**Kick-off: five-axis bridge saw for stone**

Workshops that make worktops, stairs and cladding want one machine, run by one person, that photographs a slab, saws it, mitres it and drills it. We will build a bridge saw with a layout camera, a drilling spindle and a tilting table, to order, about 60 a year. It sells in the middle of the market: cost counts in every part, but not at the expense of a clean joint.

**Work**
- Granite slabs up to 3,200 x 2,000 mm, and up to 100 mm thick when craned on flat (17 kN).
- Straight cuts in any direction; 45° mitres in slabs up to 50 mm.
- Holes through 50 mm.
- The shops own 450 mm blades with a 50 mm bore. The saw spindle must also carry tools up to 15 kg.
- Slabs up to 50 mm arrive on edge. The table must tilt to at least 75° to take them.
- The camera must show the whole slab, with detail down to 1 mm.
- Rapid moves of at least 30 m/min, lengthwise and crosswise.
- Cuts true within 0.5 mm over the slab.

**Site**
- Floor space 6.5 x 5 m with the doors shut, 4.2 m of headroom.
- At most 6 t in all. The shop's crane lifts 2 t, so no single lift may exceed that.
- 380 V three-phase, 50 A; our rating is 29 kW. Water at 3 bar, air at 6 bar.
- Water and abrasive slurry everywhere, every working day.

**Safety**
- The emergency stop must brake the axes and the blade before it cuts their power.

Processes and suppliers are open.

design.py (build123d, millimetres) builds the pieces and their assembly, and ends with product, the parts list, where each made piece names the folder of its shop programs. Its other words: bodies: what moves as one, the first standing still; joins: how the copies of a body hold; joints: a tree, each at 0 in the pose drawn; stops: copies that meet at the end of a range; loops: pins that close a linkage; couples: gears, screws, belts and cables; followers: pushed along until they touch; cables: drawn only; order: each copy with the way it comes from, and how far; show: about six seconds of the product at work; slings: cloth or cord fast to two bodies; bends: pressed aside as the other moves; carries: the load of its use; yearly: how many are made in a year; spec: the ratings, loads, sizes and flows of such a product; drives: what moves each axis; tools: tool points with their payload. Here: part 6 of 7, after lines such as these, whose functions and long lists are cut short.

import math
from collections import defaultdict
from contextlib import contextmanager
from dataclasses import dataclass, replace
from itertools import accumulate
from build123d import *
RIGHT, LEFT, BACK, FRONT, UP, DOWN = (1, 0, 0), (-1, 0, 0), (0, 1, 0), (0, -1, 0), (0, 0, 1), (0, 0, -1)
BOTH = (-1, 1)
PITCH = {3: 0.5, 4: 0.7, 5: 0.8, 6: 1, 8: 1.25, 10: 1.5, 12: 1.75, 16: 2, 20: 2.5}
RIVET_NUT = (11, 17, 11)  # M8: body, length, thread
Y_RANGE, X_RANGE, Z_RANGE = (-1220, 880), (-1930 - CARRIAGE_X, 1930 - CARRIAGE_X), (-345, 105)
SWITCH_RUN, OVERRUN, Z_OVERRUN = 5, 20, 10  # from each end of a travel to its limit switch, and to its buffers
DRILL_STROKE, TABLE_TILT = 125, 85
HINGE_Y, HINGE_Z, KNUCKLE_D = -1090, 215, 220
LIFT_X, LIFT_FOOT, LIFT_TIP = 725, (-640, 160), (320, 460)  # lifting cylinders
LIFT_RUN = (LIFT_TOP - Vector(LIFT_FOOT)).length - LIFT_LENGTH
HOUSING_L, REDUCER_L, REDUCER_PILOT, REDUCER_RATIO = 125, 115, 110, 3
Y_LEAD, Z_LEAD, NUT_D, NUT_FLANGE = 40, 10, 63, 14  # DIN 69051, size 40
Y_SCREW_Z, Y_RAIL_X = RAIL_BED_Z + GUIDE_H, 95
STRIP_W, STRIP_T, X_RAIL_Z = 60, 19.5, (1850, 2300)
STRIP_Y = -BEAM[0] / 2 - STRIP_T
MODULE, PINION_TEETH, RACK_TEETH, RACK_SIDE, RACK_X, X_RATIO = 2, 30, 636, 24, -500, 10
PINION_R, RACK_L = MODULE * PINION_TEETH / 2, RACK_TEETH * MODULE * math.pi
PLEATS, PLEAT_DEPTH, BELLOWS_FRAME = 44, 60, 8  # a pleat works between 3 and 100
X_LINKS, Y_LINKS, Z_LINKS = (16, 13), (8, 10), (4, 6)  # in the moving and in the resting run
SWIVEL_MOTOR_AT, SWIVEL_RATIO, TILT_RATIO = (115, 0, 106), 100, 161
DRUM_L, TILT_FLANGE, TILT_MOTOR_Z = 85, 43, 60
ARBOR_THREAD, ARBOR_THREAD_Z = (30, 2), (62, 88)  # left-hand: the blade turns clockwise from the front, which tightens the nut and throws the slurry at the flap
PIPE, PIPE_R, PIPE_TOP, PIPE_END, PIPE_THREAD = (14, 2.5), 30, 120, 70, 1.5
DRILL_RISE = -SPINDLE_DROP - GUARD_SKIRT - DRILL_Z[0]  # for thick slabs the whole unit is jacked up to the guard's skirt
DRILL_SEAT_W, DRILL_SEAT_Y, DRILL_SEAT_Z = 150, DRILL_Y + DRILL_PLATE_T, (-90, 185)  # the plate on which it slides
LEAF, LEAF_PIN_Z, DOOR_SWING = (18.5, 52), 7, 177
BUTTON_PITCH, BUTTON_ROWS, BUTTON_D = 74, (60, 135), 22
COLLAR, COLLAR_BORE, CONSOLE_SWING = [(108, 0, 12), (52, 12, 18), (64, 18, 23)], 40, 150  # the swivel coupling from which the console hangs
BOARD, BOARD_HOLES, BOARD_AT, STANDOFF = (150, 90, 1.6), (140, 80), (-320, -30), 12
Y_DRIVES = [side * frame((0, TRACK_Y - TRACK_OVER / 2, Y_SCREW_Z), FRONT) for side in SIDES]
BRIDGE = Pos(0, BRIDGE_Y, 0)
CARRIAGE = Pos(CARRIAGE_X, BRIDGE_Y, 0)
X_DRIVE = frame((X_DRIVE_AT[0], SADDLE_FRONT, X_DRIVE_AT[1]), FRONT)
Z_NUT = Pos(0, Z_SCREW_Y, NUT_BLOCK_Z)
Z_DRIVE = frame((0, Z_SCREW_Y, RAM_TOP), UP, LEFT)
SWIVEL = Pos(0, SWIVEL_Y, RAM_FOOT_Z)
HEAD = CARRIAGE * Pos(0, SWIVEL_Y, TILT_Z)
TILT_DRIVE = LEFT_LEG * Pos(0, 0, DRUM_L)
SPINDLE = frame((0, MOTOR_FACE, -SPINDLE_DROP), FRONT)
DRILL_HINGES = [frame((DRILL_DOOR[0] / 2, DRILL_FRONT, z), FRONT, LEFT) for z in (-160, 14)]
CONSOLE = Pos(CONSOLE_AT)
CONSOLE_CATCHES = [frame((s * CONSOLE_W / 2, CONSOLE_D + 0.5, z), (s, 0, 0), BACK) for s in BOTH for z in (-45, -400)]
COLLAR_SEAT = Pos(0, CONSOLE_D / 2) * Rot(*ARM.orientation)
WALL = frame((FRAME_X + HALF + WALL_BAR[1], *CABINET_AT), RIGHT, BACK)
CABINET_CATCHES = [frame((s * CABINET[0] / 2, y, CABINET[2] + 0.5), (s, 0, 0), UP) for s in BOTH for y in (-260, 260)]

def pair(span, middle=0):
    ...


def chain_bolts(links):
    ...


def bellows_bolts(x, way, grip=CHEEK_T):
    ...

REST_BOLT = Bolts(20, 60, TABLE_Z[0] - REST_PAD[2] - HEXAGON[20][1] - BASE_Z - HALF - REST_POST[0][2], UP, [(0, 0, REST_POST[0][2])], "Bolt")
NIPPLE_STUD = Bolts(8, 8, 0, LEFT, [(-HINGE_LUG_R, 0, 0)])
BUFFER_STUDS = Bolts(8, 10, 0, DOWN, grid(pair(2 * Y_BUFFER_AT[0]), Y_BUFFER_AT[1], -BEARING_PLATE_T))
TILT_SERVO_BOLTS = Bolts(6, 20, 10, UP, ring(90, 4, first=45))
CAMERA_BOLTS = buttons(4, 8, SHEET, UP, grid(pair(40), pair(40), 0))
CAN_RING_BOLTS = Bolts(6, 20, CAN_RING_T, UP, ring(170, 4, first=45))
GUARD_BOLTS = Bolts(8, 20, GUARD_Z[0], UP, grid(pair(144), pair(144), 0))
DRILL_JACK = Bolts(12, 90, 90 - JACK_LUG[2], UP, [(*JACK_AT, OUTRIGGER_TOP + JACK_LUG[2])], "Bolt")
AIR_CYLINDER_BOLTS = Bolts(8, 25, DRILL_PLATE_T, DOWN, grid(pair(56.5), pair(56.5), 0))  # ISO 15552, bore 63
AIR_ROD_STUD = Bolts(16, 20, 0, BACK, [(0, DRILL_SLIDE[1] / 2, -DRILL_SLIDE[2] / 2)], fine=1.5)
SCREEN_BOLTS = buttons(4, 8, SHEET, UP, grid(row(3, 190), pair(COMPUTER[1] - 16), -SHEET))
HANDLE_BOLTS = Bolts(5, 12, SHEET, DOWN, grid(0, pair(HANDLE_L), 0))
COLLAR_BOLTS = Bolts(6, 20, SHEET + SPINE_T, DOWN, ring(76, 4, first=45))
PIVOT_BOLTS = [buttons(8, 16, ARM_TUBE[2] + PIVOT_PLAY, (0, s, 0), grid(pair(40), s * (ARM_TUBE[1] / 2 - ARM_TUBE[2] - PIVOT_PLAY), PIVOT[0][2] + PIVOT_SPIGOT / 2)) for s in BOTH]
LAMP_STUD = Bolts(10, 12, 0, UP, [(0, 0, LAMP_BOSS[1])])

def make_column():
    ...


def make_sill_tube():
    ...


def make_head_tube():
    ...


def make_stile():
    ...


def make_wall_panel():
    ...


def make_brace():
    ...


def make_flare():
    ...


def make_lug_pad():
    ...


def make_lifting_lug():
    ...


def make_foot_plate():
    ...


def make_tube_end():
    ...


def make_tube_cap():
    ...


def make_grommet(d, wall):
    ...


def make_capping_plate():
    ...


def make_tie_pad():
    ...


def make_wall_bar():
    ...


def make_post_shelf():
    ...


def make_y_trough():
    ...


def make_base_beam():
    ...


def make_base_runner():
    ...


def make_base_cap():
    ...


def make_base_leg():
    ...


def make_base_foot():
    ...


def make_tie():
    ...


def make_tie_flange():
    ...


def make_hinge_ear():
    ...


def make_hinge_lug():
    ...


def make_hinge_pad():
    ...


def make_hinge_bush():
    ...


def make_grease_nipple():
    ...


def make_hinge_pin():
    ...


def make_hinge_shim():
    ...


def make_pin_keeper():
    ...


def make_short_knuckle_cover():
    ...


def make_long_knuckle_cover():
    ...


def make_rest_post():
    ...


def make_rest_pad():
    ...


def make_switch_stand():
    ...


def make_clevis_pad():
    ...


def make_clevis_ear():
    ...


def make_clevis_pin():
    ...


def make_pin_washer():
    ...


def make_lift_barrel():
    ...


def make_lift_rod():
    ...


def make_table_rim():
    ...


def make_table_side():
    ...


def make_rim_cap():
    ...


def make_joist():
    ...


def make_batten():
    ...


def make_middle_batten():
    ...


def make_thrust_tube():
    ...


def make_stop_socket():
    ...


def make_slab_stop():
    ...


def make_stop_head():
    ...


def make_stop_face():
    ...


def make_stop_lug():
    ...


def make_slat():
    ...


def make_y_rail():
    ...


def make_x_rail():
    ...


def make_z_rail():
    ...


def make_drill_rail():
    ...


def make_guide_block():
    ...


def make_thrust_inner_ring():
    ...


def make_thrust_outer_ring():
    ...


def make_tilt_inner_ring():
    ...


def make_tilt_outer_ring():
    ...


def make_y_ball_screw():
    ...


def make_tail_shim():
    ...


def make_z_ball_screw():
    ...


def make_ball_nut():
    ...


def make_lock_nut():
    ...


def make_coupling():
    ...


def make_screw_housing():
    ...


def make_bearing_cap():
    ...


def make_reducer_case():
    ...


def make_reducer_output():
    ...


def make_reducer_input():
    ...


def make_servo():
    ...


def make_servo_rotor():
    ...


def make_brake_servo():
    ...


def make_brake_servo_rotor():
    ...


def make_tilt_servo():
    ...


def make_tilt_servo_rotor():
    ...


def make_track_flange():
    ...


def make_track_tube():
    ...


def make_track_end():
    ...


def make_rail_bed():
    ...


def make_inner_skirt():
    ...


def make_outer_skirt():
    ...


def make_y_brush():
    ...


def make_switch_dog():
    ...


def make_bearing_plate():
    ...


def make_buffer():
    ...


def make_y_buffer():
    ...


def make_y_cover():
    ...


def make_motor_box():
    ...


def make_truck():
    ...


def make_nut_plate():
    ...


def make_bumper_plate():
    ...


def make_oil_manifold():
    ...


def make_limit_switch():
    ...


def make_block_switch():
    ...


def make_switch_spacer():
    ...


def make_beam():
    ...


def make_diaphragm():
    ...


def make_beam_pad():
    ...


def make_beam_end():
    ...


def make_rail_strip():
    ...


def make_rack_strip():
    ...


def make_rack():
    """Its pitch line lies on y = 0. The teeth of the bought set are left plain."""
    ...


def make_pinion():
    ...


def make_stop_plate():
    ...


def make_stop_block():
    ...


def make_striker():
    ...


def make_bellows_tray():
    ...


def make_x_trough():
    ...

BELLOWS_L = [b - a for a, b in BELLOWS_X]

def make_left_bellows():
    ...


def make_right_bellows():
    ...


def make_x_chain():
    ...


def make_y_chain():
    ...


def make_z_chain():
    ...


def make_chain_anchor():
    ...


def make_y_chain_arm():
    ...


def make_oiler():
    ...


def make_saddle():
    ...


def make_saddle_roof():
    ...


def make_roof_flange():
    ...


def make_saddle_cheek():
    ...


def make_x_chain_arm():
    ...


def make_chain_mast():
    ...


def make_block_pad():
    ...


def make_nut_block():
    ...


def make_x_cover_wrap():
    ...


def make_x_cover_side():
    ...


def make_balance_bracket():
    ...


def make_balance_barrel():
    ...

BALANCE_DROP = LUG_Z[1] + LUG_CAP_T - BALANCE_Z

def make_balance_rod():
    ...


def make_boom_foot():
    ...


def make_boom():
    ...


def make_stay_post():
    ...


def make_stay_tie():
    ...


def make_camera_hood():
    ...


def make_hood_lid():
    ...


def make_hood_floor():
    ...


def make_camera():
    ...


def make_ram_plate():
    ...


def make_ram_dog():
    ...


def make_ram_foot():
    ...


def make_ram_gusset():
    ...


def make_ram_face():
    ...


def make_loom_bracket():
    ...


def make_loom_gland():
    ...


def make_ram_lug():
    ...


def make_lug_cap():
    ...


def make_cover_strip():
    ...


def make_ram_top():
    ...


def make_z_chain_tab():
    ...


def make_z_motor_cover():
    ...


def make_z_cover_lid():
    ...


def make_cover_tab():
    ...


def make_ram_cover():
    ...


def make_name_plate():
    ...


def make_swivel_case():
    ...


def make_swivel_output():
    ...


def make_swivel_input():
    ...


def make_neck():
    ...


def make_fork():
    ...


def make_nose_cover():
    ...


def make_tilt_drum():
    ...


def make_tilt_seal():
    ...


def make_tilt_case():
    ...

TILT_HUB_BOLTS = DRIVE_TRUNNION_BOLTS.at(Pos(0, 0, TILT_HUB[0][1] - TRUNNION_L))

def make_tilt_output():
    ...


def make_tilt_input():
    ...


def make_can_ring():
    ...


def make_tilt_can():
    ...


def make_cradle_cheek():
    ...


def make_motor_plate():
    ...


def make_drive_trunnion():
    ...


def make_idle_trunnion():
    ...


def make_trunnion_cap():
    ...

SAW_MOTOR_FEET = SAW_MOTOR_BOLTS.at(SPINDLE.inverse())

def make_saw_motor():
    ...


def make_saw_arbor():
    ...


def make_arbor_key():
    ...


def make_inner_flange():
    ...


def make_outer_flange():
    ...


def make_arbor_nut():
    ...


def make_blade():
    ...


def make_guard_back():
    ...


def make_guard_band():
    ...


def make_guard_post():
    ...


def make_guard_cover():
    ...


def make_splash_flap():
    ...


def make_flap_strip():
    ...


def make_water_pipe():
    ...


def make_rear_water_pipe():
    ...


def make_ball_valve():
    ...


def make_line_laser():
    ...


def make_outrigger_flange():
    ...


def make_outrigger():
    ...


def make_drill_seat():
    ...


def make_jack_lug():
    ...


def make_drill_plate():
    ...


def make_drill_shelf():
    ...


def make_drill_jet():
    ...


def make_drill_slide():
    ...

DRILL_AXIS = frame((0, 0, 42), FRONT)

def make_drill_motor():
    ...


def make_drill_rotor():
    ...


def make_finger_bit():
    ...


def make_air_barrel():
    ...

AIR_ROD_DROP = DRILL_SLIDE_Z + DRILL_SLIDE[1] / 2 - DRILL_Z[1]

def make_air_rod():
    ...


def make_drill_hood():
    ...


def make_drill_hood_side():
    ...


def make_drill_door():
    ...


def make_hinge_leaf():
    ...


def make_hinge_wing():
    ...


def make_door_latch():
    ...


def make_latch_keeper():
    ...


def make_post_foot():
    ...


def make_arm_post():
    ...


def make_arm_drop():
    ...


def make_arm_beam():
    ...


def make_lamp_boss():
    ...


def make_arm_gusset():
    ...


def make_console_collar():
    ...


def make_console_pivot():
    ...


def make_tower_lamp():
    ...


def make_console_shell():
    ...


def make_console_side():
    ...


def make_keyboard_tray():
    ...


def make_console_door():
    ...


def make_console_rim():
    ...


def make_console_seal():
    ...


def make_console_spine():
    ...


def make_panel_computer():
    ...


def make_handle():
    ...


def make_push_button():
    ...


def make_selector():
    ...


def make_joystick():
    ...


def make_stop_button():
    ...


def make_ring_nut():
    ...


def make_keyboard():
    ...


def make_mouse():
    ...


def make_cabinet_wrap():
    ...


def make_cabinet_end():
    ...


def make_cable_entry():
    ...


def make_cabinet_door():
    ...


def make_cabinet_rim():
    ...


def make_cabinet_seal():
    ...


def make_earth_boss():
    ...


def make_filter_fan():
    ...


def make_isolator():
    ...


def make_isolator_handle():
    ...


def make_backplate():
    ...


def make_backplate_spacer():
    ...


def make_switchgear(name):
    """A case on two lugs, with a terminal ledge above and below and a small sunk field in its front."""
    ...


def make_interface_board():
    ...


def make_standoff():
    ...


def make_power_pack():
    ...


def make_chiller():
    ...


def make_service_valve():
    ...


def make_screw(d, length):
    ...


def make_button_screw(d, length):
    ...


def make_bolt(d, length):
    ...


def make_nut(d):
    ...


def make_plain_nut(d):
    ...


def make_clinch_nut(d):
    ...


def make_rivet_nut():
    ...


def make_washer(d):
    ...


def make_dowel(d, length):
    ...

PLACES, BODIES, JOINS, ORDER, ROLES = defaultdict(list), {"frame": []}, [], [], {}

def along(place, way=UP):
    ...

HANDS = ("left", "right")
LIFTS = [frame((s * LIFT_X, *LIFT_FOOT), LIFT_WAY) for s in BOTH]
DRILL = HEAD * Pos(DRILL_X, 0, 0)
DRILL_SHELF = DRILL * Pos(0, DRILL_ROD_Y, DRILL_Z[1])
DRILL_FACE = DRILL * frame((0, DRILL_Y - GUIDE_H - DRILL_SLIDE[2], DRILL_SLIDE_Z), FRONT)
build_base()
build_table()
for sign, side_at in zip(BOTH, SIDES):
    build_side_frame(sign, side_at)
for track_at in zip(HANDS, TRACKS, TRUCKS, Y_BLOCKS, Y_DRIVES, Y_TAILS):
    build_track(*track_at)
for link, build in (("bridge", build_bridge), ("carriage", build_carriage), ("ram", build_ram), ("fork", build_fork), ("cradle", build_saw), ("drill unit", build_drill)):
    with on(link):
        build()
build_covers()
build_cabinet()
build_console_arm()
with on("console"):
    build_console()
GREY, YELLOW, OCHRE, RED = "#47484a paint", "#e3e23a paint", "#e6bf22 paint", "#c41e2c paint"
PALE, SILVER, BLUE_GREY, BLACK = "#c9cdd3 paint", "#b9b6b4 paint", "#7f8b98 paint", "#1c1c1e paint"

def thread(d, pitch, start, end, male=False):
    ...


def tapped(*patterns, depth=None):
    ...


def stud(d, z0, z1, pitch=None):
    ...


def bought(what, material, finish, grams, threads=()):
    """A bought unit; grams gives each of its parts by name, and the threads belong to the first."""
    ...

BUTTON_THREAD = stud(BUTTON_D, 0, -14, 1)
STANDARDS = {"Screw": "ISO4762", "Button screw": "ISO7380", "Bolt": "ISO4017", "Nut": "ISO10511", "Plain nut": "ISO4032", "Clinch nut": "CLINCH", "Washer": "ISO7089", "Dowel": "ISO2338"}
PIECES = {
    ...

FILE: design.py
    **bought("cycloidal reducer size 110, 161:1, clamp hub", "steel", "steel", {"Tilt case": 12000, "Tilt input": 200}, tapped(CAN_RING_BOLTS.at(Pos(0, 0, TILT_FLANGE)), TILT_SERVO_BOLTS.at(Pos(0, 0, TILT_MOTOR_Z)))),
    **bought("cycloidal reducer size 110, 161:1, clamp hub", "steel", "steel", {"Tilt output": 7000}, tapped(TILT_HUB_BOLTS)),
    **bought("water-cooled permanent-magnet saw motor 380 V 15 kW, 1450 rpm clockwise, left-hand M30 x 2 arbor, thermistor", "steel", RED, {"Saw motor": 62000}, tapped(GUARD_BOLTS, SAW_MOTOR_FEET)),
    **bought("water-cooled permanent-magnet saw motor 380 V 15 kW, 1450 rpm clockwise, left-hand M30 x 2 arbor, thermistor", "steel", "steel", {"Saw arbor": 30000}, stud(ARBOR_THREAD[0], *ARBOR_THREAD_Z, ARBOR_THREAD[1])),
    **bought("parallel key DIN 6885 A 14 x 9 x 25", "steel", "steel", {"Arbor key": 22}),
    **bought("segmented diamond blade 450 x 50", "steel", "steel", {"Blade": 3700}),
    **bought("spindle motor 380 V 2.2 kW, 15000 rpm, ER20 collet clamp", "aluminium", "aluminium", {"Drill motor": 3600, "Drill rotor": 1800}),
    **bought("diamond finger bit 16 x 60, hollow, with water slots", "steel", "steel", {"Finger bit": 60}),
    **bought("air cylinder ISO 15552, 63 x 125", "aluminium", "aluminium", {"Air barrel": 1900}, tapped(AIR_CYLINDER_BOLTS)),
    **bought("air cylinder ISO 15552, 63 x 125", "steel", "chrome", {"Air rod": 800}, stud(AIR_ROD_STUD.d, AIR_ROD_DROP, AIR_ROD_DROP - AIR_ROD_STUD.length, AIR_ROD_STUD.fine)),
    **bought("gas balance cylinder, pulling 1500 N, stroke 550", "stainless steel", "chrome", {"Balance rod": 1600, "Balance barrel": 2500}, stud(12, BALANCE_DROP, BALANCE_DROP - 26)),
    **bought("hydraulic cylinder 80 / 45 x 600, 160 bar, cushioned, spherical eyes, double load-holding valve", "steel", GREY, {"Lift barrel": 18000}),
    **bought("hydraulic cylinder 80 / 45 x 600, 160 bar, cushioned, spherical eyes, double load-holding valve", "steel", "chrome", {"Lift rod": 13000}),
    **bought("hydraulic power pack 380 V 2.2 kW, 9 l/min, with starter and 4/3 valve", "steel", BLUE_GREY, {"Power pack": 48000}),
    **bought("water chiller 380 V 1 kW with flow alarm contact", "steel", PALE, {"Chiller": 38000}),
    **bought("water solenoid valve 24 V 10 W with pressure switch", "brass", "brass", {"Water valve": 1500}),
    **bought("5/2 air solenoid valve 24 V 3 W with regulator and pilot check valves", "aluminium", "aluminium", {"Air valve": 700}),
    **bought("automatic oiler 24 V 20 W", "PC", "#e8a13a plastic", {"Oiler": 1900}),
    **bought("bellows of 44 pleats, 150 to 4400 long, coated fabric, left", "fabric", "#1a1a1b rubber", {"Left bellows": 7900}, tapped(bellows_bolts(BELLOWS_L[0], RIGHT), depth=BELLOWS_FRAME)),
    **bought("bellows of 44 pleats, 150 to 4400 long, coated fabric, right", "fabric", "#1a1a1b rubber", {"Right bellows": 8000}, tapped(bellows_bolts(0, LEFT), depth=BELLOWS_FRAME)),
    **bought("energy chain 38 x 114, R125, 34 links", "PA6", "black plastic", {"X chain": 4200}, tapped(chain_bolts(X_LINKS), depth=7)),
    **bought("energy chain 38 x 114, R125, 23 links", "PA6", "black plastic", {"Y chain": 2800}, tapped(chain_bolts(Y_LINKS), depth=7)),
    **bought("energy chain 38 x 114, R125, 15 links", "PA6", "#3a3b40 plastic", {"Z chain": 1600}, tapped(chain_bolts(Z_LINKS), depth=7)),
    **bought("end bracket for energy chain 38 x 114", "steel", "zinc steel", {"Chain anchor": 85}),
    **bought("split press-ring cable gland 70 x 20, 12 ways, with strain relief", "rubber EPDM", "black rubber", {"Loom gland": 180}),
    **bought("grease nipple DIN 71412 A M8", "steel", "zinc steel", {"Grease nipple": 5}, stud(NIPPLE_STUD.d, 0, -NIPPLE_STUD.length)),
    **bought("cellular polyurethane buffer 45 x 50 with M8 stud, 120 J", "rubber", "black rubber", {"Buffer": 80}, stud(BUFFER_STUDS.d, 0, -BUFFER_STUDS.length)),
    **bought("cellular polyurethane buffer 70 x 40 with M8 stud, 250 J", "rubber", "black rubber", {"Y buffer": 130}, stud(BUFFER_STUDS.d, 0, -BUFFER_STUDS.length)),
    "Y brush": {"bought": "self-adhesive nylon strip brush, 58 high", "material": "PA6", "finish": "black plastic", "grams": 250, "flexible": True},
    **bought("oil manifold with five metering valves", "brass", "brass", {"Oil manifold": 240}),
    **{name: {"bought": f"rubber {name.lower()}", "material": "rubber", "finish": "black rubber"} for name in PLACES if name.startswith("Grommet")},
    **bought("inductive limit switch 24 V, 40 x 40", "PBT-GF30", "#a9a9a4 plastic", {"Limit switch": 260}),
    **bought("inductive limit switch 24 V, 22 x 40 block", "PBT-GF30", "#a9a9a4 plastic", {"Block switch": 45}),
    **bought("industrial camera 24 V, 33 megapixel (7000 x 4700), with wide lens to match", "aluminium", BLACK, {"Camera": 750}, tapped(CAMERA_BOLTS)),
    **bought("line laser 24 V with foot", "aluminium", BLACK, {"Line laser": 90}),
    **bought("ball valve M14 x 1.5 with hose tail and side outlet", "PVC", "#e3261f plastic", {"Ball valve": 45}, [thread(PIPE[0], PIPE_THREAD, (0, 0, -12), (0, 0, 0))]),
    **bought("detent hinge 38 x 52, 0.7 N m", "PA6", "black plastic", {"Hinge leaf": 12, "Hinge wing": 8}),
    **bought("draw latch 38 x 52", "PA6", "black plastic", {"Door latch": 14, "Latch keeper": 6}),
    **bought("19 inch rear-mounted panel computer with CNC, 24 V 60 W", "aluminium", "#59607a plastic", {"Panel computer": 6500}, tapped(SCREEN_BOLTS)),
    **bought("bar handle 340", "aluminium", "aluminium", {"Handle": 420}, tapped(HANDLE_BOLTS)),
    **bought("pendant swivel coupling for 70 x 70 tube, 300 degrees, with friction brake", "aluminium", "aluminium", {"Console pivot": 520}, tapped(*PIVOT_BOLTS)),
    **bought("pendant swivel coupling for 70 x 70 tube, 300 degrees, with friction brake", "aluminium", "aluminium", {"Console collar": 300}, tapped(COLLAR_BOLTS, depth=COLLAR[0][2])),
    **bought("push button 22 mm, blue", "PA6", "#2f8fd8 plastic", {"Blue button": 35}, BUTTON_THREAD),
    **bought("push button 22 mm, green", "PA6", "#19c3a0 plastic", {"Green button": 35}, BUTTON_THREAD),
    **bought("push button 22 mm, red", "PA6", "#e2424f plastic", {"Red button": 35}, BUTTON_THREAD),
    **bought("push button 22 mm, white", "PA6", "white plastic", {"White button": 35}, BUTTON_THREAD),
    **bought("selector switch 22 mm", "PA6", "black plastic", {"Selector": 40}, BUTTON_THREAD),
    **bought("joystick switch 22 mm", "PA6", "black plastic", {"Joystick": 50}, BUTTON_THREAD),
    **bought("emergency stop button 22 mm, two channels", "PA6", "#d8323f plastic", {"Stop button": 60}, BUTTON_THREAD),
    **bought("panel nut M22 x 1", "PA6", "black plastic", {"Ring nut": 2}, [thread(BUTTON_D, 1, (0, 0, 0), (0, 0, 6))]),
    **bought("signal lamp 24 V 2 W", "PC", "#c5f0e2 plastic", {"Tower lamp": 140}, stud(LAMP_STUD.d, 0, -LAMP_STUD.length)),
    **bought("wireless keyboard", "ABS", "#2a2c2a plastic", {"Keyboard": 450}),
    **bought("wireless mouse", "ABS", "#4a4f55 plastic", {"Mouse": 90}),
    **bought("split cable entry frame IP54, with strain relief", "PA6", "black plastic", {"Cable entry": 70}),
    **bought("filter fan 24 V 25 W, 230 m3/h", "ABS", "#b8bcc2 plastic", {"Filter fan": 1500}),
    **bought("main isolator switch 380 V 63 A", "PA6", "#dcdcd6 plastic", {"Isolator": 480}),
    **bought("door-coupling rotary handle, padlockable", "PA6", "#d8323f plastic", {"Isolator handle": 120}),
    **bought("three-pole circuit breakers 380 V on a busbar: 40, 16, 16, 10, 6 and 4 A", "PA6", "#dcdcd6 plastic", {"Branch breakers": 2300}),
    **bought("three-pole fuse holder 380 V with 2 A fuses", "PA6", "#dcdcd6 plastic", {"Control fuses": 190}),
    **bought("self-adhesive hollow EPDM seal 10 x 31, 3.4 m", "rubber EPDM", "black rubber", {"Cabinet seal": 450}),
    **bought("self-adhesive hollow EPDM seal 10 x 31, 2.2 m", "rubber EPDM", "black rubber", {"Console seal": 290}),
    **bought("knurled blind rivet nut M8", "stainless steel", "stainless steel", {"Rivet nut": 5}, [thread(8, PITCH[8], (0, 0, -RIVET_NUT[1]), (0, 0, RIVET_NUT[2] - RIVET_NUT[1]))]),
    **bought("servo drive 380 V 1.5 kW, 14 A peak, safe torque off", "PC", "#2b2d31 plastic", {"Servo drive": 1800}),
    **bought("inverter 380 V 15 kW, 32 A, with braking resistor and safe torque off", "PC", "#2b2d31 plastic", {"Saw inverter": 7500}),
    **bought("inverter 380 V 2.2 kW, 5 A, safe torque off", "PC", "#2b2d31 plastic", {"Drill inverter": 1600}),
    **bought("contactor 380 V 65 A, coil 24 V, mirror contact", "PA6", "#dcdcd6 plastic", {"Contactor": 1000}),
    **bought("circuit breaker 380 V 63 A, three poles", "PA6", "#dcdcd6 plastic", {"Circuit breaker": 850}),
    **bought("safety relay 24 V, two channels, with reset and contacts delayed by 3 s", "PA6", "#e6bf22 plastic", {"Safety relay": 300}),
    **bought("power supply 380 V to 24 V 10 A", "aluminium", "aluminium", {"Power supply": 1000}),
    **bought("terminal strip 16 mm2 with earth bar", "PA6", "#9a9a96 plastic", {"Terminal strip": 500}),
    **bought("field bus module 24 V, 16 inputs and 8 outputs", "PA6", "#9a9a96 plastic", {"Input module": 250}),
    "Standoff": {"bought": f"STANDOFF M3x{STANDOFF}"},
    **{name: {"bought": f"{STANDARDS[kind]} {size}"} for name in PLACES for kind, _, size in [name.rpartition(" ")] if kind in STANDARDS and size[1].isdigit()},
}


# ---------------------------------------------------------------- motion
def joint(name, kind, parent, child, place, way=None, span=None, **more):
    return {"name": name, "type": kind, "on": parent, "moves": child, "at": list(place.position), "axis": list(way or along(place)), **({"range": list(span)} if span else {}), **more}


def spins(name, parent, place):
    return joint(name, "hinge", parent, name, place)


def to_buffers(travel, overrun):
    """All that a slide can do; the controller keeps to the travel."""
    return travel[0] - overrun, travel[1] + overrun


def door(name, parent, hinge):
    return joint(name, "hinge", parent, name, hinge * Pos(0, 0, LEAF_PIN_Z), along(hinge, FRONT), (0, DOOR_SWING), holds_by=ROLES[name])


def geared(follows, drive, ratio, between):
    return {"follows": follows, "drive": drive, "ratio": ratio, "between": between, "unit": True}


def servo_drive(axis, motor, gain, speed, **more):
    """gain: newtons or newton metres at the axis for each newton metre of its motors, losses included."""
    torque = 2.4 if axis == "A" else 7.2
    return {"joint": axis, "by": ROLES[motor, "motor"], "rated": round(torque * gain), "peak": round(2.5 * torque * gain), "speed": speed, **more}


SCREW_AXES = [("Y left", "Y", "frame", Y_DRIVES[0], Y_LEAD), ("Y right", "Y", "frame", Y_DRIVES[1], Y_LEAD), ("Z", "Z", "ram", CARRIAGE * Z_DRIVE, Z_LEAD)]
PARKED = {"Y": Y_RANGE[1], "X": X_RANGE[1], "Z": Z_RANGE[1], "C": 90}
JOINTS = [
    joint("Y", "slide", "frame", "bridge", BRIDGE * Pos(0, 0, Y_SCREW_Z), BACK, to_buffers(Y_RANGE, OVERRUN)),
    joint("X", "slide", "bridge", "carriage", CARRIAGE * Pos(0, STRIP_Y, sum(X_RAIL_Z) / 2), RIGHT, to_buffers(X_RANGE, OVERRUN)),
    joint("Z", "slide", "carriage", "ram", CARRIAGE * Z_NUT, UP, to_buffers(Z_RANGE, Z_OVERRUN)),
    joint("C", "hinge", "ram", "fork", CARRIAGE * SWIVEL, UP, (-180, 180)),
    joint("A", "hinge", "fork", "cradle", HEAD, RIGHT, (0, 90)),
    spins("blade", "cradle", HEAD * SPINDLE),
    joint("drill height", "slide", "fork", "drill unit", DRILL * Pos(0, DRILL_SEAT_Y), UP, (0, DRILL_RISE), holds_by=["Drill plate-1", "Drill seat-1"]),  # while it is up, the controller keeps Z 25 under its top, so that the box passes under the Y tracks
    joint("drill jack", "screw", "drill unit", "drill jack", DRILL * Pos(DRILL_JACK.points[0]), DOWN, (0, 360 * DRILL_RISE / PITCH[DRILL_JACK.d]), pitch=PITCH[DRILL_JACK.d]),  # the four clamp screws are slackened first
    joint("drill lift", "slide", "drill unit", "drill slide", DRILL_SHELF, DOWN, (0, DRILL_STROKE)),
    spins("drill rotor", "drill slide", DRILL_FACE * DRILL_AXIS),
    joint("table tilt", "hinge", "frame", "table", Pos(0, HINGE_Y, HINGE_Z), RIGHT, (0, TABLE_TILT), after=PARKED),
    *[joint(f"{hand} lift swing", "hinge", "frame", f"{hand} lift barrel", at, RIGHT, (0, 94)) for hand, at in zip(HANDS, LIFTS)],
    *[joint(f"{hand} lift stroke", "slide", f"{hand} lift barrel", f"{hand} lift rod", at, span=(0, LIFT_RUN)) for hand, at in zip(HANDS, LIFTS)],
    *[spins(f"{name} {part}", parent, at) for name, _, parent, at, _ in SCREW_AXES for part in ("screw", "rotor")],
    *[spins(f"X {part}", "carriage", CARRIAGE * X_DRIVE) for part in ("pinion", "rotor")],
    spins("C rotor", "ram", CARRIAGE * SWIVEL * Pos(SWIVEL_MOTOR_AT)),
    spins("A rotor", "fork", HEAD * TILT_DRIVE),
    door("drill door", "drill unit", DRILL * DRILL_HINGES[0]),
    door("cabinet door", "frame", WALL * CABINET_CATCHES[0]),  # its two draw latches are undone first
    joint("console swivel", "hinge", "frame", "console", CONSOLE * COLLAR_SEAT, UP, pair(2 * CONSOLE_SWING), holds_by=ROLES["console"]),
    door("console door", "console", CONSOLE * CONSOLE_CATCHES[0]),  # its two draw latches are undone first
]
COUPLES = [
    *[geared(f"{name} screw", axis, 360 / lead, ROLES[name, "screw"]) for name, axis, _, _, lead in SCREW_AXES],
    *[geared(f"{name} rotor", f"{name} screw", REDUCER_RATIO, ROLES[name, "reducer"]) for name, *_ in SCREW_AXES],
    geared("X pinion", "X", math.degrees(1 / PINION_R), ["Pinion-1", "Rack-1"]),
    geared("X rotor", "X pinion", X_RATIO, ROLES["X", "reducer"]),
    geared("C rotor", "C", -SWIVEL_RATIO, ROLES["C", "reducer"]),
    geared("A rotor", "A", -TILT_RATIO, ROLES["A", "reducer"]),
]
DRIVES = [
    servo_drive("Y", "Y left", 2 * 0.85 * REDUCER_RATIO * 2000 * math.pi / Y_LEAD, 583),  # both Y servos in step; the left one is named
    servo_drive("X", "X", 0.9 * X_RATIO * 1000 / PINION_R, 667),
    servo_drive("Z", "Z", 0.85 * REDUCER_RATIO * 2000 * math.pi / Z_LEAD, 133, brake=True),
    {"joint": "C", "by": ROLES["C", "motor"], "rated": 490, "peak": 1225, "speed": 90},  # the reducer's ratings
    servo_drive("A", "A", 0.8 * TILT_RATIO, 72, brake=True),
    {"joint": "blade", "by": ROLES["saw"], "rated": 99, "peak": 150, "speed": 8700},
    {"joint": "drill lift", "by": ROLES["air"], "rated": 1600, "peak": 1680, "speed": 200},
    {"joint": "drill rotor", "by": ROLES["drill"], "rated": 1.4, "peak": 2.1, "speed": 90000},
    {"joint": "table tilt", "by": ROLES["left", "lift"], "rated": 24000, "peak": 29000, "speed": 2.1, "brake": True},  # both cylinders, at 130 and 160 bar; their valves are the brake
]


def placed(piece, places):
    return [place * piece for place in places]


if __name__ == "__main__":
    assembly = Compound(children=[
        *placed(make_base_beam(), PLACES["Base beam"]),  # Base beam
        *placed(make_base_runner(), PLACES["Base runner"]),  # Base runner
        *placed(make_base_leg(), PLACES["Base leg"]),  # Base leg
        *placed(make_base_foot(), PLACES["Base foot"]),  # Base foot
        *placed(make_hinge_ear(), PLACES["Hinge ear"]),  # Hinge ear
        *placed(make_clevis_pad(), PLACES["Clevis pad"]),  # Clevis pad
        *placed(make_clevis_ear(), PLACES["Clevis ear"]),  # Clevis ear
        *placed(make_switch_stand(), PLACES["Switch stand"]),  # Switch stand
        *placed(make_rest_post(), PLACES["Rest post"]),  # Rest post
        *placed(make_base_cap(), PLACES["Base cap"]),  # Base cap
        *placed(make_tie(), PLACES["Tie"]),  # Tie
        *placed(make_tie_flange(), PLACES["Tie flange"]),  # Tie flange
        *placed(make_grommet(50, 5), PLACES["Grommet 50x5"]),  # Grommet 50x5
        *placed(make_limit_switch(), PLACES["Limit switch"]),  # Limit switch
        *placed(make_slab_stop(), PLACES["Slab stop"]),  # Slab stop
        *placed(make_stop_head(), PLACES["Stop head"]),  # Stop head
        *placed(make_stop_face(), PLACES["Stop face"]),  # Stop face
        *placed(make_stop_lug(), PLACES["Stop lug"]),  # Stop lug
        *placed(make_lift_barrel(), PLACES["Lift barrel"]),  # Lift barrel
        *placed(make_lift_rod(), PLACES["Lift rod"]),  # Lift rod
        *placed(make_clevis_pin(), PLACES["Clevis pin"]),  # Clevis pin
        *placed(make_pin_washer(), PLACES["Pin washer"]),  # Pin washer
        *placed(make_table_rim(), PLACES["Table rim"]),  # Table rim
        *placed(make_table_side(), PLACES["Table side"]),  # Table side
        *placed(make_joist(), PLACES["Joist"]),  # Joist
        *placed(make_thrust_tube(), PLACES["Thrust tube"]),  # Thrust tube
        *placed(make_batten(), PLACES["Batten"]),  # Batten
        *placed(make_middle_batten(), PLACES["Middle batten"]),  # Middle batten
        *placed(make_rim_cap(), PLACES["Rim cap"]),  # Rim cap
        *placed(make_stop_socket(), PLACES["Stop socket"]),  # Stop socket
        *placed(make_rest_pad(), PLACES["Rest pad"]),  # Rest pad
        *placed(make_hinge_pad(), PLACES["Hinge pad"]),  # Hinge pad
        *placed(make_hinge_lug(), PLACES["Hinge lug"]),  # Hinge lug
        *placed(make_hinge_bush(), PLACES["Hinge bush"]),  # Hinge bush
        *placed(make_grease_nipple(), PLACES["Grease nipple"]),  # Grease nipple
        *placed(make_rivet_nut(), PLACES["Rivet nut"]),  # Rivet nut
        *placed(make_hinge_shim(), PLACES["Hinge shim"]),  # Hinge shim
        *placed(make_hinge_pin(), PLACES["Hinge pin"]),  # Hinge pin
        *placed(make_pin_keeper(), PLACES["Pin keeper"]),  # Pin keeper
        *placed(make_short_knuckle_cover(), PLACES["Short knuckle cover"]),  # Short knuckle cover
        *placed(make_long_knuckle_cover(), PLACES["Long knuckle cover"]),  # Long knuckle cover
        *placed(make_slat(), PLACES["Slat"]),  # Slat
        *placed(make_sill_tube(), PLACES["Sill tube"]),  # Sill tube
        *placed(make_column(), PLACES["Column"]),  # Column
        *placed(make_foot_plate(), PLACES["Foot plate"]),  # Foot plate
        *placed(make_stile(), PLACES["Stile"]),  # Stile
        *placed(make_head_tube(), PLACES["Head tube"]),  # Head tube
        *placed(make_brace(), PLACES["Brace"]),  # Brace
        *placed(make_wall_panel(), PLACES["Wall panel"]),  # Wall panel
        *placed(make_flare(), PLACES["Flare"]),  # Flare
        *placed(make_lug_pad(), PLACES["Lug pad"]),  # Lug pad
        *placed(make_lifting_lug(), PLACES["Lifting lug"]),  # Lifting lug
        *placed(make_tube_end(), PLACES["Tube end"]),  # Tube end
        *placed(make_tie_pad(), PLACES["Tie pad"]),  # Tie pad
        *placed(make_capping_plate(), PLACES["Capping plate"]),  # Capping plate
        *placed(make_tube_cap(), PLACES["Tube cap"]),  # Tube cap
        *placed(make_grommet(44, 2), PLACES["Grommet 44x2"]),  # Grommet 44x2
        *placed(make_wall_bar(), PLACES["Wall bar"]),  # Wall bar
        *placed(make_earth_boss(), PLACES["Earth boss"]),  # Earth boss
        *placed(make_post_shelf(), PLACES["Post shelf"]),  # Post shelf
        *placed(make_y_trough(), PLACES["Y trough"]),  # Y trough
        *placed(make_chain_anchor(), PLACES["Chain anchor"]),  # Chain anchor
        *placed(make_track_flange(), PLACES["Track flange"]),  # Track flange
        *placed(make_track_tube(), PLACES["Track tube"]),  # Track tube
        *placed(make_track_end(), PLACES["Track end"]),  # Track end
        *placed(make_switch_dog(), PLACES["Switch dog"]),  # Switch dog
        *placed(make_rail_bed(), PLACES["Rail bed"]),  # Rail bed
        *placed(make_inner_skirt(), PLACES["Inner skirt"]),  # Inner skirt

        *placed(make_outer_skirt(), PLACES["Outer skirt"]),  # Outer skirt
        *placed(make_y_rail(), PLACES["Y rail"]),  # Y rail
        *placed(make_guide_block(), PLACES["Guide block"]),  # Guide block
        *placed(make_truck(), PLACES["Truck"]),  # Truck
        *placed(make_oil_manifold(), PLACES["Oil manifold"]),  # Oil manifold
        *placed(make_nut_plate(), PLACES["Nut plate"]),  # Nut plate
        *placed(make_bumper_plate(), PLACES["Bumper plate"]),  # Bumper plate
        *placed(make_y_ball_screw(), PLACES["Y ball screw"]),  # Y ball screw
        *placed(make_ball_nut(), PLACES["Y ball nut"]),  # Y ball nut
        *placed(make_bearing_plate(), PLACES["Bearing plate"]),  # Bearing plate
        *placed(make_y_buffer(), PLACES["Y buffer"]),  # Y buffer
        *placed(make_thrust_outer_ring(), PLACES["Thrust outer ring"]),  # Thrust outer ring
        *placed(make_thrust_inner_ring(), PLACES["Thrust inner ring"]),  # Thrust inner ring
        *placed(make_lock_nut(), PLACES["Lock nut"]),  # Lock nut
        *placed(make_screw_housing(), PLACES["Screw housing"]),  # Screw housing
        *placed(make_coupling(), PLACES["Coupling"]),  # Coupling
        *placed(make_reducer_case(), PLACES["Reducer case"]),  # Reducer case
        *placed(make_reducer_output(), PLACES["Reducer output"]),  # Reducer output
        *placed(make_reducer_input(), PLACES["Reducer input"]),  # Reducer input
        *placed(make_servo(), PLACES["Servo"]),  # Servo
        *placed(make_servo_rotor(), PLACES["Servo rotor"]),  # Servo rotor
        *placed(make_tail_shim(), PLACES["Tail shim"]),  # Tail shim
        *placed(make_thrust_outer_ring(), PLACES["Tail outer ring"]),  # Tail outer ring
        *placed(make_thrust_inner_ring(), PLACES["Tail inner ring"]),  # Tail inner ring
        *placed(make_bearing_cap(), PLACES["Bearing cap"]),  # Bearing cap
        *placed(make_y_cover(), PLACES["Y cover"]),  # Y cover
        *placed(make_y_brush(), PLACES["Y brush"]),  # Y brush
        *placed(make_motor_box(), PLACES["Motor box"]),  # Motor box
        *placed(make_cover_tab(), PLACES["Cover tab"]),  # Cover tab
        *placed(make_beam(), PLACES["Beam"]),  # Beam
        *placed(make_diaphragm(), PLACES["Diaphragm"]),  # Diaphragm
        *placed(make_beam_pad(), PLACES["Beam pad"]),  # Beam pad
        *placed(make_rail_strip(), PLACES["Rail strip"]),  # Rail strip
        *placed(make_rack_strip(), PLACES["Rack strip"]),  # Rack strip
        *placed(make_stop_plate(), PLACES["Stop plate"]),  # Stop plate
        *placed(make_bellows_tray(), PLACES["Bellows tray"]),  # Bellows tray
        *placed(make_x_trough(), PLACES["X trough"]),  # X trough
        *placed(make_beam_end(), PLACES["Beam end"]),  # Beam end
        *placed(make_y_chain_arm(), PLACES["Y chain arm"]),  # Y chain arm
        *placed(make_buffer(), PLACES["Buffer"]),  # Buffer
        *placed(make_x_rail(), PLACES["X rail"]),  # X rail
        *placed(make_rack(), PLACES["Rack"]),  # Rack
        *placed(make_oiler(), PLACES["Oiler"]),  # Oiler
        *placed(make_y_chain(), PLACES["Y chain"]),  # Y chain
        *placed(make_saddle(), PLACES["Saddle"]),  # Saddle
        *placed(make_saddle_roof(), PLACES["Saddle roof"]),  # Saddle roof
        *placed(make_roof_flange(), PLACES["Roof flange"]),  # Roof flange
        *placed(make_saddle_cheek(), PLACES["Saddle cheek"]),  # Saddle cheek
        *placed(make_x_chain_arm(), PLACES["X chain arm"]),  # X chain arm
        *placed(make_chain_mast(), PLACES["Chain mast"]),  # Chain mast
        *placed(make_striker(), PLACES["Striker"]),  # Striker
        *placed(make_stop_block(), PLACES["Stop block"]),  # Stop block
        *placed(make_block_switch(), PLACES["Block switch"]),  # Block switch
        *placed(make_switch_spacer(), PLACES["Switch spacer"]),  # Switch spacer
        *placed(make_block_pad(), PLACES["Block pad"]),  # Block pad
        *placed(make_ram_plate(), PLACES["Ram plate"]),  # Ram plate
        *placed(make_ram_foot(), PLACES["Ram foot"]),  # Ram foot
        *placed(make_ram_gusset(), PLACES["Ram gusset"]),  # Ram gusset
        *placed(make_ram_face(), PLACES["Ram face"]),  # Ram face
        *placed(make_loom_bracket(), PLACES["Loom bracket"]),  # Loom bracket
        *placed(make_loom_gland(), PLACES["Loom gland"]),  # Loom gland
        *placed(make_cover_strip(), PLACES["Cover strip"]),  # Cover strip
        *placed(make_ram_lug(), PLACES["Ram lug"]),  # Ram lug
        *placed(make_lug_cap(), PLACES["Lug cap"]),  # Lug cap
        *placed(make_z_rail(), PLACES["Z rail"]),  # Z rail
        *placed(make_ram_dog(), PLACES["Ram dog"]),  # Ram dog
        *placed(make_nut_block(), PLACES["Nut block"]),  # Nut block
        *placed(make_z_ball_screw(), PLACES["Z ball screw"]),  # Z ball screw
        *placed(make_ball_nut(), PLACES["Z ball nut"]),  # Z ball nut
        *placed(make_ram_top(), PLACES["Ram top"]),  # Ram top
        *placed(make_z_chain_tab(), PLACES["Z chain tab"]),  # Z chain tab
        *placed(make_brake_servo(), PLACES["Brake servo"]),  # Brake servo
        *placed(make_brake_servo_rotor(), PLACES["Brake servo rotor"]),  # Brake servo rotor
        *placed(make_reducer_case(), PLACES["X reducer case"]),  # X reducer case
        *placed(make_reducer_output(), PLACES["X reducer output"]),  # X reducer output
        *placed(make_reducer_input(), PLACES["X reducer input"]),  # X reducer input
        *placed(make_pinion(), PLACES["Pinion"]),  # Pinion
        *placed(make_x_chain(), PLACES["X chain"]),  # X chain
        *placed(make_left_bellows(), PLACES["Left bellows"]),  # Left bellows
        *placed(make_right_bellows(), PLACES["Right bellows"]),  # Right bellows
        *placed(make_x_cover_wrap(), PLACES["X cover wrap"]),  # X cover wrap
        *placed(make_x_cover_side(), PLACES["X cover side"]),  # X cover side
        *placed(make_z_motor_cover(), PLACES["Z motor cover"]),  # Z motor cover
        *placed(make_z_cover_lid(), PLACES["Z cover lid"]),  # Z cover lid
        *placed(make_z_chain(), PLACES["Z chain"]),  # Z chain
        *placed(make_balance_bracket(), PLACES["Balance bracket"]),  # Balance bracket
        *placed(make_balance_barrel(), PLACES["Balance barrel"]),  # Balance barrel
        *placed(make_balance_rod(), PLACES["Balance rod"]),  # Balance rod
        *placed(make_swivel_input(), PLACES["Swivel input"]),  # Swivel input
        *placed(make_swivel_output(), PLACES["Swivel output"]),  # Swivel output
        *placed(make_swivel_case(), PLACES["Swivel case"]),  # Swivel case
        *placed(make_fork(), PLACES["Fork"]),  # Fork
        *placed(make_neck(), PLACES["Neck"]),  # Neck
        *placed(make_motor_plate(), PLACES["Motor plate"]),  # Motor plate
        *placed(make_cradle_cheek(), PLACES["Cradle cheek"]),  # Cradle cheek
        *placed(make_drive_trunnion(), PLACES["Drive trunnion"]),  # Drive trunnion
        *placed(make_idle_trunnion(), PLACES["Idle trunnion"]),  # Idle trunnion
        *placed(make_tilt_outer_ring(), PLACES["Tilt outer ring"]),  # Tilt outer ring
        *placed(make_tilt_inner_ring(), PLACES["Tilt inner ring"]),  # Tilt inner ring
        *placed(make_trunnion_cap(), PLACES["Trunnion cap"]),  # Trunnion cap
        *placed(make_tilt_drum(), PLACES["Tilt drum"]),  # Tilt drum
        *placed(make_tilt_seal(), PLACES["Tilt seal"]),  # Tilt seal
        *placed(make_tilt_input(), PLACES["Tilt input"]),  # Tilt input
        *placed(make_tilt_output(), PLACES["Tilt output"]),  # Tilt output
        *placed(make_tilt_case(), PLACES["Tilt case"]),  # Tilt case
        *placed(make_can_ring(), PLACES["Can ring"]),  # Can ring
        *placed(make_tilt_servo(), PLACES["Tilt servo"]),  # Tilt servo
        *placed(make_tilt_servo_rotor(), PLACES["Tilt servo rotor"]),  # Tilt servo rotor
        *placed(make_tilt_can(), PLACES["Tilt can"]),  # Tilt can
        *placed(make_saw_motor(), PLACES["Saw motor"]),  # Saw motor
        *placed(make_saw_arbor(), PLACES["Saw arbor"]),  # Saw arbor
        *placed(make_nose_cover(), PLACES["Nose cover"]),  # Nose cover
        *placed(make_guard_back(), PLACES["Guard back"]),  # Guard back
        *placed(make_guard_post(), PLACES["Guard post"]),  # Guard post
        *placed(make_rear_water_pipe(), PLACES["Rear water pipe"]),  # Rear water pipe
        *placed(make_guard_band(), PLACES["Guard band"]),  # Guard band
        *placed(make_arbor_key(), PLACES["Arbor key"]),  # Arbor key
        *placed(make_inner_flange(), PLACES["Inner flange"]),  # Inner flange
        *placed(make_blade(), PLACES["Blade"]),  # Blade
        *placed(make_outer_flange(), PLACES["Outer flange"]),  # Outer flange
        *placed(make_arbor_nut(), PLACES["Arbor nut"]),  # Arbor nut
        *placed(make_guard_cover(), PLACES["Guard cover"]),  # Guard cover
        *placed(make_water_pipe(), PLACES["Water pipe"]),  # Water pipe
        *placed(make_splash_flap(), PLACES["Splash flap"]),  # Splash flap
        *placed(make_flap_strip(), PLACES["Flap strip"]),  # Flap strip
        *placed(make_line_laser(), PLACES["Line laser"]),  # Line laser
        *placed(make_ball_valve(), PLACES["Ball valve"]),  # Ball valve
        *placed(make_outrigger_flange(), PLACES["Outrigger flange"]),  # Outrigger flange
        *placed(make_outrigger(), PLACES["Outrigger"]),  # Outrigger
        *placed(make_drill_seat(), PLACES["Drill seat"]),  # Drill seat
        *placed(make_jack_lug(), PLACES["Jack lug"]),  # Jack lug
        *placed(make_drill_plate(), PLACES["Drill plate"]),  # Drill plate
        *placed(make_drill_shelf(), PLACES["Drill shelf"]),  # Drill shelf
        *placed(make_drill_jet(), PLACES["Drill jet"]),  # Drill jet
        *placed(make_grommet(24, 12), PLACES["Grommet 24x12"]),  # Grommet 24x12
        *placed(make_drill_rail(), PLACES["Drill rail"]),  # Drill rail
        *placed(make_air_barrel(), PLACES["Air barrel"]),  # Air barrel
        *placed(make_air_rod(), PLACES["Air rod"]),  # Air rod
        *placed(make_drill_slide(), PLACES["Drill slide"]),  # Drill slide
        *placed(make_drill_motor(), PLACES["Drill motor"]),  # Drill motor
        *placed(make_drill_rotor(), PLACES["Drill rotor"]),  # Drill rotor
        *placed(make_finger_bit(), PLACES["Finger bit"]),  # Finger bit
        *placed(make_drill_hood(), PLACES["Drill hood"]),  # Drill hood
        *placed(make_drill_hood_side(), PLACES["Drill hood side"]),  # Drill hood side
        *placed(make_drill_door(), PLACES["Drill door"]),  # Drill door
        *placed(make_hinge_leaf(), PLACES["Hinge leaf"]),  # Hinge leaf
        *placed(make_hinge_wing(), PLACES["Hinge wing"]),  # Hinge wing
        *placed(make_ram_cover(), PLACES["Ram cover"]),  # Ram cover
        *placed(make_name_plate(), PLACES["Name plate"]),  # Name plate
        *placed(make_boom_foot(), PLACES["Boom foot"]),  # Boom foot
        *placed(make_boom(), PLACES["Boom"]),  # Boom
        *placed(make_stay_post(), PLACES["Stay post"]),  # Stay post
        *placed(make_stay_tie(), PLACES["Stay tie"]),  # Stay tie
        *placed(make_camera_hood(), PLACES["Camera hood"]),  # Camera hood
        *placed(make_hood_lid(), PLACES["Hood lid"]),  # Hood lid
        *placed(make_hood_floor(), PLACES["Hood floor"]),  # Hood floor
        *placed(make_grommet(24, 3), PLACES["Grommet 24x3"]),  # Grommet 24x3
        *placed(make_grommet(24, 2), PLACES["Grommet 24x2"]),  # Grommet 24x2
        *placed(make_camera(), PLACES["Camera"]),  # Camera
        *placed(make_cabinet_wrap(), PLACES["Cabinet wrap"]),  # Cabinet wrap
        *placed(make_cabinet_end(), PLACES["Cabinet end"]),  # Cabinet end
        *placed(make_cabinet_rim(), PLACES["Cabinet rim"]),  # Cabinet rim
        *placed(make_cable_entry(), PLACES["Cable entry"]),  # Cable entry
        *placed(make_backplate_spacer(), PLACES["Backplate spacer"]),  # Backplate spacer
        *placed(make_backplate(), PLACES["Backplate"]),  # Backplate
        *placed(make_standoff(), PLACES["Standoff"]),  # Standoff
        *placed(make_interface_board(), PLACES["Interface board"]),  # Interface board
        *placed(make_switchgear("Servo drive"), PLACES["Servo drive"]),  # Servo drive
        *placed(make_switchgear("Saw inverter"), PLACES["Saw inverter"]),  # Saw inverter
        *placed(make_switchgear("Drill inverter"), PLACES["Drill inverter"]),  # Drill inverter
        *placed(make_switchgear("Contactor"), PLACES["Contactor"]),  # Contactor
        *placed(make_switchgear("Circuit breaker"), PLACES["Circuit breaker"]),  # Circuit breaker
        *placed(make_switchgear("Safety relay"), PLACES["Safety relay"]),  # Safety relay
        *placed(make_switchgear("Power supply"), PLACES["Power supply"]),  # Power supply
        *placed(make_isolator(), PLACES["Isolator"]),  # Isolator
        *placed(make_switchgear("Branch breakers"), PLACES["Branch breakers"]),  # Branch breakers
        *placed(make_switchgear("Control fuses"), PLACES["Control fuses"]),  # Control fuses
        *placed(make_switchgear("Terminal strip"), PLACES["Terminal strip"]),  # Terminal strip
        *placed(make_switchgear("Input module"), PLACES["Input module"]),  # Input module
        *placed(make_cabinet_door(), PLACES["Cabinet door"]),  # Cabinet door
        *placed(make_filter_fan(), PLACES["Filter fan"]),  # Filter fan
        *placed(make_isolator_handle(), PLACES["Isolator handle"]),  # Isolator handle
        *placed(make_cabinet_seal(), PLACES["Cabinet seal"]),  # Cabinet seal
        *placed(make_door_latch(), PLACES["Door latch"]),  # Door latch
        *placed(make_latch_keeper(), PLACES["Latch keeper"]),  # Latch keeper
        *placed(make_power_pack(), PLACES["Power pack"]),  # Power pack
        *placed(make_chiller(), PLACES["Chiller"]),  # Chiller
        *placed(make_service_valve(), PLACES["Water valve"]),  # Water valve
        *placed(make_service_valve(), PLACES["Air valve"]),  # Air valve
        *placed(make_post_foot(), PLACES["Post foot"]),  # Post foot
        *placed(make_arm_post(), PLACES["Arm post"]),  # Arm post
        *placed(make_arm_beam(), PLACES["Arm beam"]),  # Arm beam
        *placed(make_lamp_boss(), PLACES["Lamp boss"]),  # Lamp boss
        *placed(make_arm_gusset(), PLACES["Arm gusset"]),  # Arm gusset
        *placed(make_arm_drop(), PLACES["Arm drop"]),  # Arm drop
        *placed(make_grommet(24, 4), PLACES["Grommet 24x4"]),  # Grommet 24x4
        *placed(make_tower_lamp(), PLACES["Tower lamp"]),  # Tower lamp
        *placed(make_console_pivot(), PLACES["Console pivot"]),  # Console pivot
        *placed(make_console_collar(), PLACES["Console collar"]),  # Console collar
        *placed(make_console_shell(), PLACES["Console shell"]),  # Console shell
        *placed(make_console_side(), PLACES["Console side"]),  # Console side
        *placed(make_keyboard_tray(), PLACES["Keyboard tray"]),  # Keyboard tray
        *placed(make_console_spine(), PLACES["Console spine"]),  # Console spine
        *placed(make_console_rim(), PLACES["Console rim"]),  # Console rim
        *placed(make_handle(), PLACES["Handle"]),  # Handle
        *placed(make_push_button(), PLACES["Blue button"]),  # Blue button
        *placed(make_push_button(), PLACES["Green button"]),  # Green button
        *placed(make_push_button(), PLACES["Red button"]),  # Red button
        *placed(make_push_button(), PLACES["White button"]),  # White button
        *placed(make_selector(), PLACES["Selector"]),  # Selector
        *placed(make_stop_button(), PLACES["Stop button"]),  # Stop button
        *placed(make_joystick(), PLACES["Joystick"]),  # Joystick
        *placed(make_ring_nut(), PLACES["Ring nut"]),  # Ring nut
        *placed(make_panel_computer(), PLACES["Panel computer"]),  # Panel computer
        *placed(make_console_door(), PLACES["Console door"]),  # Console door
        *placed(make_console_seal(), PLACES["Console seal"]),  # Console seal
        *placed(make_keyboard(), PLACES["Keyboard"]),  # Keyboard
        *placed(make_mouse(), PLACES["Mouse"]),  # Mouse
        *placed(make_bolt(12, 90), PLACES["Bolt M12x90"]),  # Bolt M12x90
        *placed(make_bolt(16, 40), PLACES["Bolt M16x40"]),  # Bolt M16x40
        *placed(make_bolt(20, 60), PLACES["Bolt M20x60"]),  # Bolt M20x60
        *placed(make_button_screw(4, 8), PLACES["Button screw M4x8"]),  # Button screw M4x8
        *placed(make_button_screw(4, 10), PLACES["Button screw M4x10"]),  # Button screw M4x10
        *placed(make_button_screw(4, 16), PLACES["Button screw M4x16"]),  # Button screw M4x16
        *placed(make_button_screw(5, 12), PLACES["Button screw M5x12"]),  # Button screw M5x12
        *placed(make_button_screw(6, 10), PLACES["Button screw M6x10"]),  # Button screw M6x10
        *placed(make_button_screw(6, 12), PLACES["Button screw M6x12"]),  # Button screw M6x12
        *placed(make_button_screw(6, 16), PLACES["Button screw M6x16"]),  # Button screw M6x16
        *placed(make_button_screw(8, 16), PLACES["Button screw M8x16"]),  # Button screw M8x16
        *placed(make_clinch_nut(4), PLACES["Clinch nut M4"]),  # Clinch nut M4
        *placed(make_dowel(10, 24), PLACES["Dowel 10x24"]),  # Dowel 10x24
        *placed(make_nut(4), PLACES["Nut M4"]),  # Nut M4
        *placed(make_nut(5), PLACES["Nut M5"]),  # Nut M5
        *placed(make_nut(12), PLACES["Nut M12"]),  # Nut M12
        *placed(make_plain_nut(12), PLACES["Plain nut M12"]),  # Plain nut M12
        *placed(make_plain_nut(16), PLACES["Plain nut M16"]),  # Plain nut M16
        *placed(make_plain_nut(20), PLACES["Plain nut M20"]),  # Plain nut M20
        *placed(make_screw(3, 6), PLACES["Screw M3x6"]),  # Screw M3x6
        *placed(make_screw(4, 8), PLACES["Screw M4x8"]),  # Screw M4x8
        *placed(make_screw(4, 25), PLACES["Screw M4x25"]),  # Screw M4x25
        *placed(make_screw(4, 60), PLACES["Screw M4x60"]),  # Screw M4x60
        *placed(make_screw(4, 80), PLACES["Screw M4x80"]),  # Screw M4x80
        *placed(make_screw(5, 10), PLACES["Screw M5x10"]),  # Screw M5x10
        *placed(make_screw(5, 12), PLACES["Screw M5x12"]),  # Screw M5x12
        *placed(make_screw(5, 16), PLACES["Screw M5x16"]),  # Screw M5x16
        *placed(make_screw(5, 25), PLACES["Screw M5x25"]),  # Screw M5x25
        *placed(make_screw(6, 10), PLACES["Screw M6x10"]),  # Screw M6x10
        *placed(make_screw(6, 12), PLACES["Screw M6x12"]),  # Screw M6x12
        *placed(make_screw(6, 20), PLACES["Screw M6x20"]),  # Screw M6x20
        *placed(make_screw(6, 30), PLACES["Screw M6x30"]),  # Screw M6x30
        *placed(make_screw(8, 20), PLACES["Screw M8x20"]),  # Screw M8x20
        *placed(make_screw(8, 25), PLACES["Screw M8x25"]),  # Screw M8x25
        *placed(make_screw(8, 30), PLACES["Screw M8x30"]),  # Screw M8x30
        *placed(make_screw(8, 40), PLACES["Screw M8x40"]),  # Screw M8x40
        *placed(make_screw(10, 16), PLACES["Screw M10x16"]),  # Screw M10x16
        *placed(make_screw(10, 20), PLACES["Screw M10x20"]),  # Screw M10x20
        *placed(make_screw(10, 25), PLACES["Screw M10x25"]),  # Screw M10x25
        *placed(make_screw(10, 30), PLACES["Screw M10x30"]),  # Screw M10x30
        *placed(make_screw(10, 35), PLACES["Screw M10x35"]),  # Screw M10x35
        *placed(make_screw(10, 40), PLACES["Screw M10x40"]),  # Screw M10x40
        *placed(make_screw(10, 45), PLACES["Screw M10x45"]),  # Screw M10x45
        *placed(make_screw(10, 90), PLACES["Screw M10x90"]),  # Screw M10x90
        *placed(make_screw(10, 130), PLACES["Screw M10x130"]),  # Screw M10x130
        *placed(make_screw(12, 25), PLACES["Screw M12x25"]),  # Screw M12x25
        *placed(make_screw(12, 30), PLACES["Screw M12x30"]),  # Screw M12x30
        *placed(make_screw(12, 35), PLACES["Screw M12x35"]),  # Screw M12x35
        *placed(make_screw(12, 40), PLACES["Screw M12x40"]),  # Screw M12x40
        *placed(make_screw(12, 45), PLACES["Screw M12x45"]),  # Screw M12x45
        *placed(make_screw(12, 100), PLACES["Screw M12x100"]),  # Screw M12x100
        *placed(make_screw(12, 140), PLACES["Screw M12x140"]),  # Screw M12x140
        *placed(make_washer(6), PLACES["Washer M6"]),  # Washer M6
        *placed(make_washer(12), PLACES["Washer M12"]),  # Washer M12
    ])

def water(place, path, least_bore):
    """The passage of a bent pipe, which the solenoid valve feeds by a hose."""
    inlet, outlet = ((place * Pos(Vector(a) + (Vector(b) - Vector(a)).normalized() * 3)).position for a, b in (path[:2], path[::-1][:2]))
    return {"of": "water", "bar": 3, "in": list(inlet), "out": list(outlet), "bore": least_bore}


product = {
    "name": "Five-axis bridge saw for stone",
    "yearly": 60,
    "pieces": PIECES,
    "bodies": BODIES,
    "joins": JOINS,
    "joints": JOINTS,
    "stops": [
        {"joint": "table tilt", "at": 0, "between": ["Rest pad-1", f"Bolt M{REST_BOLT.d}x{REST_BOLT.length}-1"]},
        {"joint": "table tilt", "at": TABLE_TILT, "between": ROLES["left", "lift"][::-1]},
        {"joint": "drill height", "at": 0, "between": ["Jack lug-1", "Outrigger-1"]},
        {"joint": "drill height", "at": DRILL_RISE, "between": [ROLES["drill pins"][1], "Drill seat-1"]},
    ],
    "loops": [{"between": [f"{hand} lift rod", "table"], "at": [s * LIFT_X, *LIFT_TIP], "axis": RIGHT} for s, hand in zip(BOTH, HANDS)],
    "couples": COUPLES,
    "followers": [{"joint": "drill height", "between": [f"Bolt M{DRILL_JACK.d}x{DRILL_JACK.length}-1", "Outrigger-1"], "toward": -1}],
    "drives": DRIVES,
    "slings": [[f"{hand} bellows-1", "bridge", "carriage"] for hand in ("Left", "Right")],  # pleated covers between carriage and beam ends that carry nothing
    "bends": [
        ["Splash flap-1", "Slat-5"],  # it drags on the slab or on whichever slat is under it
        *[ROLES[f"Y {hand}", "brush"] + ROLES[f"Y {hand}", "truck"] for hand in HANDS],
    ],
